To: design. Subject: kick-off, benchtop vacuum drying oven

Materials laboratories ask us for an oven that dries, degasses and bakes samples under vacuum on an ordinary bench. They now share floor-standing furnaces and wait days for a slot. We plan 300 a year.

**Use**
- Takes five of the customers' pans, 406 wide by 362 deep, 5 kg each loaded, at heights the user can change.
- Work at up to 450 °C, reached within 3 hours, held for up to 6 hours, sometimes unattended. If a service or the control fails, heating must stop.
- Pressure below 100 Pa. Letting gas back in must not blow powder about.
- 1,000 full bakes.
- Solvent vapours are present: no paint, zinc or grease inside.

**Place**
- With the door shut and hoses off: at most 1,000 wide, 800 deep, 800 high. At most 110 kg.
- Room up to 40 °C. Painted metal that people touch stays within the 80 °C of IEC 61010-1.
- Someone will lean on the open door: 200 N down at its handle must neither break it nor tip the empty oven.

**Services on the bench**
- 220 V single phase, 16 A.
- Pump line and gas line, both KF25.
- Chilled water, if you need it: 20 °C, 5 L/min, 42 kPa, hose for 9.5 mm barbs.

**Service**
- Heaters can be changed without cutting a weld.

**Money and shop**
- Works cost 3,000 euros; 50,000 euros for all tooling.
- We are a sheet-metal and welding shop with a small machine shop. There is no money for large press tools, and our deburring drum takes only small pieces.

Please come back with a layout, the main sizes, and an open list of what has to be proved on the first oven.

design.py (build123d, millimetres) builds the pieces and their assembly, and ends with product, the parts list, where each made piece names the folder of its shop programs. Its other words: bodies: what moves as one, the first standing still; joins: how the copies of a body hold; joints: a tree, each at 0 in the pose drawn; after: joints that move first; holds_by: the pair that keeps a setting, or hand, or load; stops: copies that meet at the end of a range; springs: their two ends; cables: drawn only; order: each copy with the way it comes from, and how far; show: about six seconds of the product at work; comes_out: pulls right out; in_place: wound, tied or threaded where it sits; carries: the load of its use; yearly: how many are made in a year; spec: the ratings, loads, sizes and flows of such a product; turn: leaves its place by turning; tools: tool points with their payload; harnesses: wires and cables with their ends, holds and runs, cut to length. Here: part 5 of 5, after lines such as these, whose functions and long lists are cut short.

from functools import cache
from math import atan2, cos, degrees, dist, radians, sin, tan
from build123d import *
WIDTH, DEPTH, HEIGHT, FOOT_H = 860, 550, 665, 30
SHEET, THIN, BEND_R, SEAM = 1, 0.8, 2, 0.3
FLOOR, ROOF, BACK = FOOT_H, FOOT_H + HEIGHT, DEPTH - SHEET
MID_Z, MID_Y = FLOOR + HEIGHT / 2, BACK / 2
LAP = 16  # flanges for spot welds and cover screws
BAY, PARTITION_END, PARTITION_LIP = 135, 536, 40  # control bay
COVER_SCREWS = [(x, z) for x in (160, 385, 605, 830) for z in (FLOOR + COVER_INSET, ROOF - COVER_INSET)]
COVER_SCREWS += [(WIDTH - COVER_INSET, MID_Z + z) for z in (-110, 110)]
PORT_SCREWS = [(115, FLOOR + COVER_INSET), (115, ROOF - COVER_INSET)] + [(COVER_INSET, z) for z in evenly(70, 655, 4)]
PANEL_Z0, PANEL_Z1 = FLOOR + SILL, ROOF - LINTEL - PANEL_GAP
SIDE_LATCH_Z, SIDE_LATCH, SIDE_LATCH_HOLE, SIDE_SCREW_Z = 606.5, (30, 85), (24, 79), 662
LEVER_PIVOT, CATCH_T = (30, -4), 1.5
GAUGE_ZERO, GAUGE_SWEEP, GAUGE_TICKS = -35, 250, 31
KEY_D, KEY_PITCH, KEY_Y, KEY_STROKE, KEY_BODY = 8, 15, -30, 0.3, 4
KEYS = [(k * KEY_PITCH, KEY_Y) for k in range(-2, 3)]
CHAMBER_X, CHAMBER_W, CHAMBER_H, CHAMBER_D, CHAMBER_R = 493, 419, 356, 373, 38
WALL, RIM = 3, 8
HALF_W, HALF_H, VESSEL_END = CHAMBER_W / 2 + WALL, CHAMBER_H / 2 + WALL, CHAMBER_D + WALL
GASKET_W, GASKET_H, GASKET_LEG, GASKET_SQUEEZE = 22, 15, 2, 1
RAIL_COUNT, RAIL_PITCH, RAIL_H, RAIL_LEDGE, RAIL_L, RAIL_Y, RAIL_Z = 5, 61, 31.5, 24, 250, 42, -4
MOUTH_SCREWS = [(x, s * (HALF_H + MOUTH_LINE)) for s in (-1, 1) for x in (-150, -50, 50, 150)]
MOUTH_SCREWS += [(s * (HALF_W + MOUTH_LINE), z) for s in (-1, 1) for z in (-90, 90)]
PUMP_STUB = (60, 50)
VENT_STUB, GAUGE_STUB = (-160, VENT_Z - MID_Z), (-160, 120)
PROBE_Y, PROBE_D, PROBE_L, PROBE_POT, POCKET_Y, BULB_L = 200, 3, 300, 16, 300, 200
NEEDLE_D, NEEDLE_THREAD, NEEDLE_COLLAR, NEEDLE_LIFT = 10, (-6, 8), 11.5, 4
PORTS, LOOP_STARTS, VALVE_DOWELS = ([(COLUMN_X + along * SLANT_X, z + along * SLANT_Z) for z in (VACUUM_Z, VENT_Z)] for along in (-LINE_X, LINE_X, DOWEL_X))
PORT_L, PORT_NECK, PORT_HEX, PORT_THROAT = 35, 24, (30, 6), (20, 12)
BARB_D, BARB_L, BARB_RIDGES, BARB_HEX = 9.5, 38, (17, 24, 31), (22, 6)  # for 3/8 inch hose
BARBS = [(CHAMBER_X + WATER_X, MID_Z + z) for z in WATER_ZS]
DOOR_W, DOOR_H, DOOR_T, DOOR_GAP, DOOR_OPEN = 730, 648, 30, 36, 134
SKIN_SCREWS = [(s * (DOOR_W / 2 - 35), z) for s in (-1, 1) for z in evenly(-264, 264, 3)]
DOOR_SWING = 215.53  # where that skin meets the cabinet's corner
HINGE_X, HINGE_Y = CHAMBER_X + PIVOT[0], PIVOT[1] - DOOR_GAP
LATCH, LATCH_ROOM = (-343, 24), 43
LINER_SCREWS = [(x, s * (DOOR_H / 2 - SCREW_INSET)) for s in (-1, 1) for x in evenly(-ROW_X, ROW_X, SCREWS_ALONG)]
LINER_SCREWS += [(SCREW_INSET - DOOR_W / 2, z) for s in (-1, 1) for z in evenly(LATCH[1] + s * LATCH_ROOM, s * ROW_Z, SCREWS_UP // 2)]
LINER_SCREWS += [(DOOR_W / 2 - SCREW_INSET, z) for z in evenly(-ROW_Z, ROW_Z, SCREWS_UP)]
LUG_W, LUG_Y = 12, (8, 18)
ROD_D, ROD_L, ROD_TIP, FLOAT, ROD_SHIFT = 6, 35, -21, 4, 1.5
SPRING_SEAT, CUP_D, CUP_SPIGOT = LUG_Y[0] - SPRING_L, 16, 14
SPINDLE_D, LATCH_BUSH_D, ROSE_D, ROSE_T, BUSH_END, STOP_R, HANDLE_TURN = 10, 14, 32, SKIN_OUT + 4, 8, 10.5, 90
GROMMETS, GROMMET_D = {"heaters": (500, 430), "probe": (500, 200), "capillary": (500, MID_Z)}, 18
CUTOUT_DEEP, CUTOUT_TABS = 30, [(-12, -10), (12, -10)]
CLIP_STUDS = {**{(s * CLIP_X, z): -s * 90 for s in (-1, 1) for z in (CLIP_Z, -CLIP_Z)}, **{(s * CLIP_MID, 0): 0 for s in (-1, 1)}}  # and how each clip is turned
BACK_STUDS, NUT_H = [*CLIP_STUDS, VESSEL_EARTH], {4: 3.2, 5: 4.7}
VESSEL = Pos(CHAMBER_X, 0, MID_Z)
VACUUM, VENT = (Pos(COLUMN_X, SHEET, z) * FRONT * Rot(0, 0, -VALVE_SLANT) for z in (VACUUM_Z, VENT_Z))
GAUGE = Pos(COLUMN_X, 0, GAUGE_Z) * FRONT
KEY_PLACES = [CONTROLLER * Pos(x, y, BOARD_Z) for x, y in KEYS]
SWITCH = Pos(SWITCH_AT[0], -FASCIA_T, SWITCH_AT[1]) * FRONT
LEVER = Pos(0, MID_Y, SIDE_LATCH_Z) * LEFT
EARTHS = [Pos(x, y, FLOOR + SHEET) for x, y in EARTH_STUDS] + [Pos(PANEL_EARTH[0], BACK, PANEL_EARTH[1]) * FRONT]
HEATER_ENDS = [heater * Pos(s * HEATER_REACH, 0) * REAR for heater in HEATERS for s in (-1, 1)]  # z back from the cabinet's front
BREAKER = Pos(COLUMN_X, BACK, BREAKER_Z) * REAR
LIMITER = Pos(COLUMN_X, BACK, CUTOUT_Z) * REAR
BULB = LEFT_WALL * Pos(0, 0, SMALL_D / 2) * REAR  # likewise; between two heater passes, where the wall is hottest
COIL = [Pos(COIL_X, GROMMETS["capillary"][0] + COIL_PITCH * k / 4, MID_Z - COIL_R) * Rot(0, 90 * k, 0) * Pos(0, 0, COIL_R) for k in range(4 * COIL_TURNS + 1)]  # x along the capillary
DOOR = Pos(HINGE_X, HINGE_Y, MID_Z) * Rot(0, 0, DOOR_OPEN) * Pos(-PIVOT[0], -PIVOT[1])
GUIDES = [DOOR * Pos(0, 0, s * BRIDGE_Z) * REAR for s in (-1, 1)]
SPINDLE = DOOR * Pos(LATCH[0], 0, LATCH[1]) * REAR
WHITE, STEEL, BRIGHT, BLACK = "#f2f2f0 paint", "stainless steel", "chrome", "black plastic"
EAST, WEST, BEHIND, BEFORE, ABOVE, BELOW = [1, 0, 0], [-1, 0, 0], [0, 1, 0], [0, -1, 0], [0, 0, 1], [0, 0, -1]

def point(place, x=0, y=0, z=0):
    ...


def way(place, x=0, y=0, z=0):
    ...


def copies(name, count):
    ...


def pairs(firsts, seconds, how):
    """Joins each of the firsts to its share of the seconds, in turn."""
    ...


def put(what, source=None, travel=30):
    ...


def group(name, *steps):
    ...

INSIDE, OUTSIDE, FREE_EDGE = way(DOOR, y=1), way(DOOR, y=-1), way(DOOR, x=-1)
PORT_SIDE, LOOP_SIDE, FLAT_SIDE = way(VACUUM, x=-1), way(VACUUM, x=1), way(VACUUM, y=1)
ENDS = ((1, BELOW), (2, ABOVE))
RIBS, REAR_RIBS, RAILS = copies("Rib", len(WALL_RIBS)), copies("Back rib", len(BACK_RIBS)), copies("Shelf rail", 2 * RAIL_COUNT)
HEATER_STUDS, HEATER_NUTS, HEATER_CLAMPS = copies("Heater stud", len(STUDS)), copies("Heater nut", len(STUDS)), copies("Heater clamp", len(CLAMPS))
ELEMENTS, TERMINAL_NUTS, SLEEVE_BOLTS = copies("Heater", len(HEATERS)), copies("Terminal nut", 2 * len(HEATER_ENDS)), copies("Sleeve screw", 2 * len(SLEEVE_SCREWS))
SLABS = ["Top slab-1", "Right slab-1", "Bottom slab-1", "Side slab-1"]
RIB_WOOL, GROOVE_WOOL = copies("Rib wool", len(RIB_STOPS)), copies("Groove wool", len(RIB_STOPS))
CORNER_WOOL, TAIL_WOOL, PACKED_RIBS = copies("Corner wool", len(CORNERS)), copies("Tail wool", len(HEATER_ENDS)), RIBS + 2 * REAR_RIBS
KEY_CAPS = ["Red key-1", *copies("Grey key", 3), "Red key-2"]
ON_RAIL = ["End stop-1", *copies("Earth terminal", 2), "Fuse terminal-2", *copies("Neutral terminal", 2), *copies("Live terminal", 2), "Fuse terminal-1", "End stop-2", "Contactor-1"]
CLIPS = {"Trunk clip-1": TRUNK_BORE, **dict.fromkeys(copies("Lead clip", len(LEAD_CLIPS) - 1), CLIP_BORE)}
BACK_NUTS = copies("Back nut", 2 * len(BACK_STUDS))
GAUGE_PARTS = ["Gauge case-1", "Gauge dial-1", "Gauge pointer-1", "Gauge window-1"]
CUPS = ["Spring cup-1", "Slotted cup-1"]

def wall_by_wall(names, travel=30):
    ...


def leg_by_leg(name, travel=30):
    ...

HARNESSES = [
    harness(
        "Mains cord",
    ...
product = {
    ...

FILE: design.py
    "bodies": {
        "cabinet": ["Shell-1"],
        "door": ["Door pan-1", "Door liner-1", "Latch spacer-1", "Latch bush-1", "Latch nut-1", "Handle stop-1", "Wave washer-1",
                 "Door skin-1", "Hot mark-1", *[name for piece in ("Skin spacer", "Skin nut", "Skin screw") for name in copies(piece, len(SKIN_SCREWS))],
                 *copies("Door lip", 2), *copies("Hinge boss", 2), *copies("Hinge pin", 2), *copies("Liner screw", len(LINER_SCREWS)), *CUPS,
                 *copies("Glass spring", 2), *copies("Glass bridge", 2), *copies("Bridge nut", 4), *copies("Bridge screw", 4)],
        "glass": ["Glass plate-1", "Pad back-1", "Pad core-1", "Pad cover-1", "Pad gusset-1", *copies("Glass rail", 2), *copies("Rail lining", 2), *copies("Rail lug", 2), *copies("Guide rod", 2)],
        "handle": ["Door handle-1", "Handle pin-1", "Latch spindle-1", "Latch cam-1", "Cam bolt-1"],
        "ball": ["Ball-1", "Ball stem-1", "Stem pin-1", "Vacuum knob-1", "Knob screw-1"],
        "needle": ["Needle-1", "Vent knob-1", "Knob screw-2"],
        "pointer": ["Gauge pointer-1"],
        "side panel": ["Side panel-1", "Panel spacer-1", "Latch housing-1", "Earth tab-3", *copies("Panel peg", 2)],
        "lever": ["Latch lever-1"],
        "panel screw": ["Panel screw-1"],
        "rocker": ["Switch rocker-1"],
        "toggle": ["Breaker toggle-1"],
        **{f"key {k + 1}": [cap] for k, cap in enumerate(KEY_CAPS)},
    },
    "joins": [
        # cabinet: spot welds on the laps; nuts, studs and standoffs that are pressed into sheet are self-clinching, and hold by their undercut
        *pairs(["Base-1", "Right side-1", "Rear post-1", "Partition-1", "Panel catch-1", "Hinge post-1"], ["Shell-1"], "weld"),
        *pairs(["Right side-1", "Rear post-1", "Partition-1", *copies("Runner", 2)], ["Base-1"], "weld"),
        *pairs(copies("Earth tab", 4), ["Base-1", "Base-1", "Side panel-1", "Rear cover-1"], "weld"),
        *pairs(copies("Earth stud", 4), ["Base-1", "Base-1", "Base-1", "Port panel-1"], "press"),
        ["Catch nut-1", "Panel catch-1", "press"],
        *pairs(copies("Hinge nut", 4), ["Hinge post-1"], "press"),
        *pairs([*copies("Plate nut", 4), *copies("Block nut", 2)], ["Partition-1"], "press"),
        *pairs(copies("Foot nut", 4), ["Base-1"], "press"),
        *pairs(copies("Support nut", 4), copies("Runner", 2), "press"),
        *pairs(copies("Stand nut", 2), ["Support-2"], "press"),
        *pairs(copies("Panel peg", 2), ["Side panel-1"], "press"),
        ["Panel spacer-1", "Side panel-1", "weld"],
        ["Latch housing-1", "Side panel-1", "snap"],
        ["Fascia-1", "Shell-1", "glue"],
        ["Keeper lip-1", "Keeper post-1", "weld"],
        ["Keeper block-1", "Partition-1", "weld"],

        # vessel: TIG, tight seams from inside, the back with a fillet of 3; ribs welded through at their ends and stitched between; rails stitched; jacket and pocket wherever they lie on the wall
        *pairs(["Vessel back-1", "Mouth flange-1", "Jacket tube-1", "Bulb pocket-1", *RIBS, *RAILS, *HEATER_STUDS], ["Vessel wall-1"], "weld"),
        *pairs(["Jacket tube-1", *RIBS], ["Mouth flange-1"], "weld"),
        *pairs([*REAR_RIBS, *copies("Line stub", 2), *copies("Small stub", 2), *copies("Back stud", len(BACK_STUDS))], ["Vessel back-1"], "weld"),
        *pairs(copies("Leg pad", 4), [RIBS[5], RIBS[4], *REAR_RIBS[::2]], "weld"),
        *pairs(copies("Leg", 4), copies("Leg pad", 4), "weld"),
        *[[wire, slab, "tie"] for wire in copies("Lacing wire", 2) for slab in SLABS[::2]],
        # each wad of wool is stuck with a dab of refractory cement
        *pairs(RIB_WOOL, PACKED_RIBS, "glue"), *pairs(GROOVE_WOOL, PACKED_RIBS, "glue"), *pairs(TAIL_WOOL, ELEMENTS, "glue"), *pairs(CORNER_WOOL, ["Vessel wall-1"], "glue"),
        *pairs(copies("Leg wool", 4), copies("Leg", 4), "glue"),
        ["Gasket-1", "Vessel wall-1", "press"],  # pushed on the rim, and pulled off, by hand
        # valves and pipework; a crimp is a ferrule swaged on its tube
        ["Stem pin-1", "Ball stem-1", "press"],
        *pairs(copies("Valve dowel", 2), ["Ball body-1", "Needle body-1"], "press"),
        *pairs(copies("Port tube", 2), copies("KF port", 2), "weld"),
        *pairs(["Jacket tube-1", "Outlet nipple-1"], copies("Water barb", 2), "weld"),
        *[[fitting, end, "crimp"] for fitting, ends in {
            "Valve elbow-1": ["Port tube-1"], "Valve elbow-2": ["Pump loop-1"], "Line union-1": ["Pump loop-1", "Line stub-1"],
            "Valve elbow-3": ["Port tube-2"], "Valve elbow-4": ["Vent loop-1"], "Line union-2": ["Vent loop-1", "Line stub-2"],
            "Gauge connector-1": ["Gauge loop-1"], "Gauge union-1": ["Gauge loop-1", "Small stub-1"], "Probe gland-1": ["Thermocouple-1", "Small stub-2"],
            "Probe gland-2": ["Cutout bulb-1", "Bulb pocket-1"], "Flow switch-1": ["Jacket tube-1", "Outlet nipple-1"],
        }.items() for end in ends],
        # door; the glue is heat-proof silicone. Hinge pins and cam bolt go in with threadlocker
        *pairs([*copies("Hinge boss", 2), *copies("Door lip", 2), "Latch spacer-1"], ["Door pan-1"], "weld"),
        *pairs(copies("Skin spacer", len(SKIN_SCREWS)), ["Door skin-1"], "weld"),
        *pairs(copies("Skin nut", len(SKIN_SCREWS)), ["Door pan-1"], "press"),
        ["Hot mark-1", "Door skin-1", "glue"],
        *pairs(copies("Hinge bush", 2), ["Lower hinge-1", "Upper hinge-1"], "press"),
        *pairs(CUPS, ["Door liner-1"], "weld"),
        *pairs(copies("Bridge nut", 4), ["Door liner-1"], "press"),
        *pairs(copies("Rail lug", 2), copies("Glass rail", 2), "weld"),
        *pairs(copies("Guide rod", 2), copies("Rail lug", 2), "press"),
        *pairs(copies("Rail lining", 2), copies("Glass rail", 2), "glue"),
        *pairs([*copies("Rail lining", 2), "Pad back-1"], ["Glass plate-1"], "glue"),
        *pairs(["Pad gusset-1", "Pad back-1"], ["Pad cover-1"], "sew"),  # with quartz thread, which also joins them through the core at each tuft
        ["Handle stop-1", "Latch bush-1", "press"],
        ["Handle pin-1", "Latch spindle-1", "press"],
        ["Handle pin-1", "Door handle-1", "press"],
        # electrics
        *pairs(["Controller case-1", "Switch body-1"], ["Shell-1"], "snap"),
        ["Controller face-1", "Controller case-1", "glue"],
        ["Controller lid-1", "Controller case-1", "snap"],
        *pairs(["Display-1", *copies("Key switch", len(KEYS))], ["Control board-1"], "solder"),
        *pairs(ON_RAIL, ["DIN rail-1"], "snap"),
        *pairs(["Live jumper-1", "Neutral jumper-1"], ["Live terminal-1", "Neutral terminal-1"], "press"),  # sprung contacts
        *pairs(copies("Standoff", 4), ["Mounting plate-1"], "press"),
        *pairs(copies("Grommet", len(GROMMETS)), ["Partition-1"], "snap"),
    ],
    "joints": [
        {"name": "door", "type": "hinge", "on": "cabinet", "moves": "door", "at": [HINGE_X, HINGE_Y, MID_Z], "axis": ABOVE,
         "range": [-DOOR_OPEN, DOOR_SWING - DOOR_OPEN], "after": {"handle": HANDLE_TURN}, "holds_by": "hand"},
        {"name": "handle", "type": "hinge", "on": "door", "moves": "handle", "at": point(SPINDLE), "axis": OUTSIDE, "range": [0, HANDLE_TURN], "holds_by": ["Wave washer-1", "Latch cam-1"]},
        {"name": "glass float", "type": "slide", "on": "door", "moves": "glass", "at": point(GUIDES[0]), "axis": OUTSIDE, "range": [0, FLOAT]},
        {"name": "vacuum valve", "type": "hinge", "on": "cabinet", "moves": "ball", "at": point(VACUUM), "axis": BEFORE, "range": [0, 90], "holds_by": ["Packing-1", "Ball stem-1"]},
        {"name": "vent valve", "type": "screw", "on": "cabinet", "moves": "needle", "at": point(VENT), "axis": BEFORE, "pitch": 1, "range": [0, 360 * NEEDLE_LIFT], "holds_by": ["Packing-2", "Needle-1"]},
        {"name": "gauge", "type": "hinge", "on": "cabinet", "moves": "pointer", "at": point(GAUGE), "axis": BEFORE, "range": [0, GAUGE_SWEEP], "holds_by": "load"},
        {"name": "panel screw", "type": "screw", "on": "cabinet", "moves": "panel screw", "at": [0, MID_Y, SIDE_SCREW_Z], "axis": WEST, "pitch": 0.7, "range": [0, 2160], "comes_out": True},
        # the side panel has no hinge: it tips on its two pegs, and is then lifted off
        {"name": "side panel", "type": "hinge", "on": "cabinet", "moves": "side panel", "at": [2 * SHEET, MID_Y, PANEL_Z0 + 2 * SHEET], "axis": BEFORE,
         "range": [0, 15], "after": {"panel screw": 2160, "side latch": 60}, "holds_by": "hand"},
        {"name": "side latch", "type": "hinge", "on": "side panel", "moves": "lever", "at": point(LEVER, 0, *LEVER_PIVOT), "axis": BEHIND, "range": [0, 60], "holds_by": ["Latch housing-1", "Latch lever-1"]},
        {"name": "power switch", "type": "hinge", "on": "cabinet", "moves": "rocker", "at": point(SWITCH), "axis": WEST, "range": [0, 20], "holds_by": ["Switch body-1", "Switch rocker-1"]},
        {"name": "breaker", "type": "hinge", "on": "cabinet", "moves": "toggle", "at": point(BREAKER, z=-2), "axis": EAST, "range": [0, 40], "holds_by": ["Breaker body-1", "Breaker toggle-1"]},
        *[{"name": f"key {k + 1}", "type": "slide", "on": "cabinet", "moves": f"key {k + 1}", "at": point(place), "axis": BEHIND, "range": [0, KEY_STROKE]} for k, place in enumerate(KEY_PLACES)],
    ],
    "stops": [
        # the latch presses the glass on with 110 N, which folds the lip; it takes the vacuum's 15 kN to squeeze the ridges as far as drawn
        {"joint": "door", "at": -DOOR_OPEN, "between": ["Glass plate-1", "Gasket-1"]},
        {"joint": "door", "at": DOOR_SWING - DOOR_OPEN, "between": ["Door skin-1", "Right side-1"]},
        *[{"joint": "handle", "at": at, "between": ["Door handle-1", "Handle stop-1"]} for at in (0, HANDLE_TURN)],
        {"joint": "glass float", "at": 0, "between": ["Rail lug-1", "Glass bridge-1"]},
        {"joint": "glass float", "at": FLOAT, "between": ["Guide rod-1", "Spring cup-1"]},
        *[{"joint": "vacuum valve", "at": at, "between": ["Stem pin-1", "Ball sleeve-1"]} for at in (0, 90)],
        {"joint": "vent valve", "at": 0, "between": ["Needle-1", "Needle body-1"]},
        {"joint": "vent valve", "at": 360 * NEEDLE_LIFT, "between": ["Needle-1", "Needle sleeve-1"]},
        {"joint": "side panel", "at": 0, "between": ["Side panel-1", "Panel catch-1"]},
    ],
    "springs": [{"copy": f"Glass spring-{k + 1}", "from": ["door", point(guide, z=SPRING_SEAT)], "to": ["glass", point(guide, z=LUG_Y[0])]} for k, guide in enumerate(GUIDES)],
    # mains, 220 V 13.7 A: plug, Mains cord, breaker 16 A, Bay loom, rail terminals
    # heaters, 4 x 750 W side by side: Contactor links, contactor (both poles), solid state relay, Bay loom, heater block, Heater leads
    # controls, 220 V 0.1 A: a fuse of 2 A in each pole, power switch, supply board, all by the Bay loom
    # contactor's coil, by the Bay loom: the supply board's alarm relay and the cut-out in series
    # 12 V 0.15 A: supply board, Signal loom, control board, which pulses the solid state relay and holds the alarm relay by the same loom
    # thermocouple and flow switch: Sensor leads, control board, which drops the alarm relay if either fails, until its key is pressed
    # earth: the cord's core is its longest, and has a stud of its own in the base; from there the Bay loom to rail and vessel, and Panel, Side and Cover earth
    "harnesses": HARNESSES,
    "cables": [{"d": 1.5, "finish": STEEL, "through": [  # the cut-out's capillary; its coil pays out when the bulb or the port panel is drawn
        ["cabinet", point(LIMITER, 0, -18, -CUTOUT_DEEP / 2), BELOW], ["cabinet", [BAY, *GROMMETS["capillary"]], EAST],
        *[["cabinet", point(place), way(place, x=1)] for place in COIL],
        ["cabinet", [260, 517, MID_Z], EAST], ["cabinet", point(BULB, z=POCKET_Y + BULB_L), BEFORE]]}],
    "tools": [{"on": "Shelf rail-3", "at": [CHAMBER_X, CHAMBER_D / 2, MID_Z + RAIL_H / 2], "payload_kg": 5}],
    "carries": [{"on": RAILS, "newtons": 300}],  # five loaded pans
    "order": [
        # cabinet
        put("Shell-1"),
        group("hinge post", put("Hinge post-1"), put(copies("Hinge nut", 4), BEHIND)),
        group("catch", put("Panel catch-1"), put("Catch nut-1", EAST)),
        group("partition", put("Partition-1"), put("Keeper block-1", BEHIND), put(copies("Plate nut", 4), EAST), put(copies("Block nut", 2), WEST)),
        *[group(f"runner {k + 1}", put(f"Runner-{k + 1}"), put(copies("Support nut", 4)[2 * k:2 * k + 2], BELOW)) for k in range(2)],
        group("base", put("Base-1"), put(copies("Earth stud", 3), BELOW), put([*copies("Foot nut", 4), *copies("Earth tab", 2)], ABOVE), put("@runner 1", ABOVE), put("@runner 2", ABOVE)),
        put("@hinge post", BEHIND), put("@catch", BELOW, 60), put("@partition", EAST, 20),
        put("@base", BELOW), put("Rear post-1", EAST), put("Right side-1", EAST),
        put([*copies("Foot", 2), *copies("Rear foot", 2)], BELOW), put(copies("Foot screw", 4), BELOW, 40),
        group("keeper", put("Keeper post-1"), put("Keeper lip-1", BEFORE), put("Keeper nut-1", BEHIND)),
        put("@keeper", BEFORE),
        group("lower hinge", put("Lower hinge-1"), put("Hinge bush-1", ABOVE)), group("upper hinge", put("Upper hinge-1"), put("Hinge bush-2", BELOW)),
        put("@lower hinge", BEFORE), put("@upper hinge", BEFORE), put(copies("Hinge screw", 4), BEFORE), put("Fascia-1", BEFORE),
        put(["Heater block-1", *copies("Grommet", len(GROMMETS))], EAST), put(copies("Block screw", 2), EAST),
        # vessel
        group("jacket", put("Jacket tube-1"), put("Water barb-1", BEHIND)), group("outlet", put("Outlet nipple-1"), put("Water barb-2", BEHIND)),
        group("stand", put("Support-2"), put(copies("Stand nut", 2), BEFORE, 10), put("Rear stand-1", BEHIND), put(copies("Stand washer", 2), BEHIND), put(copies("Stand bolt", 2), BEHIND)),
        group("vessel",
              put("Vessel wall-1"), put("@jacket", BEFORE, 50), put("Mouth flange-1", BEFORE), put(RAILS, BEFORE, 320),
              put("Vessel back-1", BEHIND),
              put([*copies("Line stub", 2), *copies("Small stub", 2), *copies("Back stud", len(BACK_STUDS))], BEHIND),
              put("Bulb pocket-1", WEST), *wall_by_wall(HEATER_STUDS), *wall_by_wall(RIBS), put(REAR_RIBS, BEHIND),
              *leg_by_leg("Leg pad"), *leg_by_leg("Leg"),
              put(RIB_WOOL[:len(RIBS)], BEHIND, VESSEL_END), put(RIB_WOOL[len(RIBS):-len(REAR_RIBS)], BELOW), put(RIB_WOOL[-len(REAR_RIBS):], ABOVE),
              put(GROOVE_WOOL[len(RIBS):], BEHIND, 120), put("Rear slab-1", BEHIND, 120),
              *wall_by_wall(ELEMENTS, 130), put(TERMINAL_NUTS[:len(HEATER_ENDS)], BEHIND), *wall_by_wall(HEATER_CLAMPS), *wall_by_wall(HEATER_NUTS),
              *wall_by_wall(CORNER_WOOL, 60), *wall_by_wall(GROOVE_WOOL[:len(RIBS)], 60), *wall_by_wall(TAIL_WOOL),
              *wall_by_wall(SLABS, 130), *leg_by_leg("Leg wool", 60),
              {"put": copies("Lacing wire", 2), "in_place": "tied"},
              put([*copies("Line union", 2), "Gauge union-1", *copies("Probe gland", 2), *copies("Back washer", len(BACK_STUDS))], BEHIND), put(BACK_NUTS[:len(BACK_STUDS)], BEHIND),
              put("Flow switch-1", BEHIND), put("@outlet", BEHIND),
              *leg_by_leg("Leg spacer"), put("Support-1", BELOW), put("@stand", BEHIND, 160), *leg_by_leg("Leg washer", 40), *leg_by_leg("Leg bolt", 60)),
        put("@vessel", BEHIND, DEPTH + RIM + LAP),
        put(copies("Mouth screw", len(MOUTH_SCREWS)), BEFORE), *[{"put": copies(name, 4), "path": [[0, 0, 60], [0, 150, 0]]} for name in ("Support washer", "Support screw")],
        put("Gasket-1", BEFORE),
        # valves and gauge
        group("plug", put("Ball plug-1"), put("Plug ring-1", WEST)),
        group("vacuum valve",
              put("Ball body-1"), put("Valve dowel-1", BEFORE),
              *[put(name, LOOP_SIDE, 40) for name in ("Seat ring-1", "Ball seat-1", "Ball-1", "Ball seat-2", "Seat ring-2", "@plug")],
              *[put(name, BEFORE, 60) for name in ("Ball stem-1", "Stem ring-1", "Packing-1", "Ball sleeve-1", SLEEVE_BOLTS[:4])],
              put("Stem pin-1", LOOP_SIDE), put("Valve elbow-1", PORT_SIDE), put("Valve elbow-2", LOOP_SIDE)),
        group("needle", put("Needle sleeve-1"), put("Needle-1", BEHIND, 60)),
        group("vent valve",
              put("Needle body-1"), put(["Valve dowel-2", "Stem ring-2"], BEFORE), put("Packing-2", BEFORE), put("@needle", BEFORE, 40), put(SLEEVE_BOLTS[4:], BEFORE, 60),
              put("Valve elbow-3", PORT_SIDE), put("Valve elbow-4", LOOP_SIDE)),
        put("@vacuum valve", BEHIND, 60), put("Valve collar-1", BEFORE, 50), put("@vent valve", BEHIND, 60), put("Valve collar-2", BEFORE, 50),
        put("Vent knob-1", BEFORE), put("Knob screw-2", FLAT_SIDE, 20), put("Vacuum knob-1", BEFORE), put("Knob screw-1", FLAT_SIDE, 25),
        put(GAUGE_PARTS, BEFORE, 60), put("Gauge strap-1", BEHIND, 60), put("Gauge connector-1", BEHIND), put(copies("Gauge nut", 2), BEHIND),
        # electrics
        group("control board", put("Control board-1"), put("Display-1", BEFORE), *[put([f"Key switch-{k + 1}", cap], BEFORE) for k, cap in enumerate(KEY_CAPS)]),
        group("controller",
              put("Controller case-1"), put("Controller face-1", BEFORE), put("@control board", BEHIND, 60), put(copies("Board screw", 4), BEHIND, 50),
              put("Controller lid-1", BEHIND)),
        put("@controller", BEFORE, 60), put(["Switch body-1", "Switch rocker-1"], BEFORE, 40),
        group("switchgear",
              put("Mounting plate-1"), put(copies("Standoff", 4), EAST), put(["DIN rail-1", "Heat sink-1"], WEST),
              put([*copies("Rail screw", 2), *copies("Sink screw", 4)], WEST), *[put(name, WEST) for name in ON_RAIL],
              put(["Live jumper-1", "Neutral jumper-1", "Solid state relay-1", "Supply board-1"], WEST), put([*copies("Relay screw", 2), *copies("Supply screw", 4)], WEST)),
        put("@switchgear", WEST, 150), put(copies("Plate screw", 4), WEST), put(copies("Earth washer", 3), ABOVE), put(copies("Earth nut", 3), ABOVE),
        # heater leads, lines and the rear
        put(list(CLIPS), BEHIND, 120), put(copies("Lock washer", len(CLIP_STUDS)), BEHIND, 120),
        put([*BACK_NUTS[len(BACK_STUDS):-1], *TERMINAL_NUTS[len(HEATER_ENDS):]], BEHIND, 120),
        put(["Pump loop-1", "Vent loop-1", "Gauge loop-1"], BEHIND, DEPTH),
        put("Thermocouple-1", BEHIND, DEPTH - PROBE_Y),
        *[group(f"port line {k}", put(f"KF port-{k}"), put(f"Port tube-{k}", BEFORE)) for k in (1, 2)],
        group("port panel",
              put("Port panel-1"), put("Earth stud-4", BEHIND), put("Earth washer-4", BEFORE), put("Earth nut-4", BEFORE),
              put("@port line 1", BEHIND, DEPTH), put("@port line 2", BEHIND, DEPTH), put(copies("Port nut", 2), BEFORE, DEPTH),
              put("Cord gland-1", BEHIND), put("Gland nut-1", BEFORE),
              put(["Breaker body-1", "Breaker toggle-1"], BEFORE), put(copies("Breaker screw", 4), BEHIND)),
        put("@port panel", BEHIND, DEPTH), put(copies("Port panel screw", len(PORT_SCREWS)), BEHIND),
        # the cut-out goes in through the open left side; its bulb is then passed through the grommet, out at the rear and into its pocket
        {"put": ["Cutout-1"], "path": [[0, -45, 0], [-120, 0, 0]]}, put("Cutout nut-1", BEHIND), put("Cutout bulb-1", BEHIND, DEPTH - POCKET_Y),
        # the cord and the looms go in, and their earth lugs are screwed down
        put("Mains plug-1", ABOVE), put(f"Lock washer-{len(BACK_STUDS)}", BEHIND, 120), put(BACK_NUTS[-1], BEHIND, 120),
        *[put(f"{name}-{len(EARTHS) + k + 1}", way(stud, z=1)) for k, stud in enumerate(EARTHS) for name in ("Earth washer", "Earth nut")],
        # door
        *[group(f"glass rail {k}", put(f"Glass rail-{k}"), put(f"Rail lug-{k}", out), put(f"Guide rod-{k}", OUTSIDE)) for k, out in ENDS],
        group("pad", put("Pad gusset-1"), put("Pad cover-1", INSIDE), put("Pad core-1", OUTSIDE), put("Pad back-1", OUTSIDE)),  # sewn, and then baked out for 2 hours at 550 C
        group("glass", put("Glass plate-1"), *[put(name, out) for k, out in ENDS for name in (f"Rail lining-{k}", f"@glass rail {k}")]),
        group("liner", put("Door liner-1"), put(CUPS, OUTSIDE), put(copies("Bridge nut", 4), OUTSIDE)),
        group("handle", put("Door handle-1"), put("Latch spindle-1", INSIDE), put("Handle pin-1", FREE_EDGE, 40)),
        group("skin", put("Door skin-1"), put(copies("Skin spacer", len(SKIN_SCREWS)), INSIDE), put("Hot mark-1", OUTSIDE)),
        group("door",
              put("Door pan-1"), *[{"put": [f"Hinge boss-{k}"], "path": [way(DOOR, x=-30, z=-30 * out[2]), way(DOOR, y=50)]} for k, out in ENDS],
              put(copies("Skin nut", len(SKIN_SCREWS)), INSIDE), put(copies("Door lip", 2), INSIDE), put("Latch spacer-1", INSIDE, 40),
              put("@liner", INSIDE, 40), put(copies("Liner screw", len(LINER_SCREWS)), INSIDE),
              put("@skin", OUTSIDE), put(copies("Skin screw", len(SKIN_SCREWS)), OUTSIDE),
              put("Latch bush-1", OUTSIDE, 60), put("Handle stop-1", OUTSIDE, 40), put("Latch nut-1", INSIDE), put("@handle", OUTSIDE, 90),
              put("Wave washer-1", INSIDE), put("Latch cam-1", INSIDE), put("Cam bolt-1", ABOVE),
              put(copies("Glass spring", 2), INSIDE), put("@glass", INSIDE, 40), put(copies("Glass bridge", 2), INSIDE), put(copies("Bridge screw", 4), INSIDE)),
        put("@door", way(DOOR, x=-1, y=0.5), 100), put(copies("Thrust washer", 2), EAST, 40), *[put(f"Hinge pin-{k}", out) for k, out in ENDS],
        put("@pad", INSIDE),  # glued on last, centred by the mouth of the hung door
        # covers
        group("rear cover", put("Rear cover-1"), put("Earth tab-4", BEFORE)),
        put("@rear cover", BEHIND, 60), put([*copies("Cover screw", len(COVER_SCREWS)), *copies("Barb nut", 2)], BEHIND, 50),
        group("side panel", put("Side panel-1"), put(copies("Panel peg", 2), ABOVE), put(["Earth tab-3", "Panel spacer-1"], EAST)),
        {"put": ["@side panel"], "turn": {"at": [2 * SHEET, MID_Y, PANEL_Z0 + 2 * SHEET], "axis": BEFORE, "angle": 10}, "from": way(Rot(0, -10, 0), z=1), "travel": 20},
        {"put": ["Latch housing-1", "Latch lever-1"], "turn": {"at": point(LEVER, y=SIDE_LATCH[1] / 2), "axis": BEHIND, "angle": 60}, "from": WEST, "travel": 30},
        put("Panel screw-1", WEST),
    ],
    "show": [
        {"move": {"handle": HANDLE_TURN}, "seconds": 0.4},
        {"move": {"door": -DOOR_OPEN}, "seconds": 1.3},
        {"move": {"handle": 0, "glass float": GASKET_SQUEEZE}, "seconds": 0.4},
        {"move": {"breaker": 40, "power switch": 20, "vacuum valve": 90}, "seconds": 0.5},
        {"move": {"gauge": GAUGE_SWEEP, "key 1": KEY_STROKE}, "seconds": 0.9},
        {"move": {"power switch": 0, "vacuum valve": 0, "key 1": 0}, "seconds": 0.4},
        {"move": {"vent valve": 1080, "gauge": 0}, "seconds": 0.9},
        {"move": {"handle": HANDLE_TURN, "glass float": 0}, "seconds": 0.4},
        {"move": {"door": 0}, "seconds": 1.3},
    ],
    "spec": {
        "grams": 90000,
        "volts": 220, "watts": 3000, "range_c": [20, 500], "bake_c": 500, "mbar": 0.67,
        "hot": dict.fromkeys(ELEMENTS, 700),  # on walls of 570, which hold the work at 500; their ends stay cool
        "vacuum": ["Vessel wall-1", "Vessel back-1", *RAILS, "Gasket-1", "Glass plate-1", "Pad back-1", "Pad core-1", "Pad cover-1", "Pad gusset-1", "Thermocouple-1", "Pump loop-1", "Vent loop-1", "Gauge loop-1",
                   "Ball body-1", "Ball plug-1", "Ball-1", "Ball stem-1", "Needle body-1", "Needle-1", "Port tube-1", "KF port-1",
                   *[name for piece in ("Line stub", "Small stub", "Ball seat", "Seat ring", "Stem ring") for name in copies(piece, 2)]],
        "wetted": ["Jacket tube-1", "Flow switch-1", "Outlet nipple-1", *copies("Water barb", 2)],
        "loads": [
            # someone leans on the open door; at 90 degrees the empty oven's weight holds 73 N of this; for the rest the rear feet's soles must be screwed to the bench, and then bear 98 N each
            {"on": "Door pan-1", "newtons": 200, "way": BELOW, "at": point(DOOR, LATCH[0], -DOOR_T / 2, DOOR_H / 2)},
            {"joint": "handle", "newtons": 100},
            {"joint": "vacuum valve", "newton_metres": 3},
        ],
        "mates": [
            *[[f"KF port-{k + 1}", "KF25 flange", [x, DEPTH + PORT_L, z], BEHIND] for k, (x, z) in enumerate(PORTS)],
            *[[f"Water barb-{k + 1}", "hose barb 9.5", [x, BACK + BARB_L, z], BEHIND] for k, (x, z) in enumerate(BARBS)],
        ],
        "flows": [
            {"of": "air", "bar": 1, "in": point(VESSEL, PUMP_STUB[0], CHAMBER_D + 2, PUMP_STUB[1]), "out": [PORTS[0][0], DEPTH + PORT_L - 4, PORTS[0][1]],
             "open": {"vacuum valve": 90}, "shut": {"vacuum valve": 0}, "bore": 9},
            {"of": "air", "bar": 1, "in": [PORTS[1][0], DEPTH + PORT_L - 4, PORTS[1][1]], "out": point(VESSEL, VENT_STUB[0], CHAMBER_D + 2, VENT_STUB[1]),
             "open": {"vent valve": 360 * NEEDLE_LIFT}, "shut": {"vent valve": 0}, "bore": 2},
            {"of": "water", "bar": 0.42, "in": [BARBS[0][0], BACK + BARB_L - 2, BARBS[0][1]], "out": [BARBS[1][0], BACK + BARB_L - 2, BARBS[1][1]], "bore": 6},
        ],
    },
}
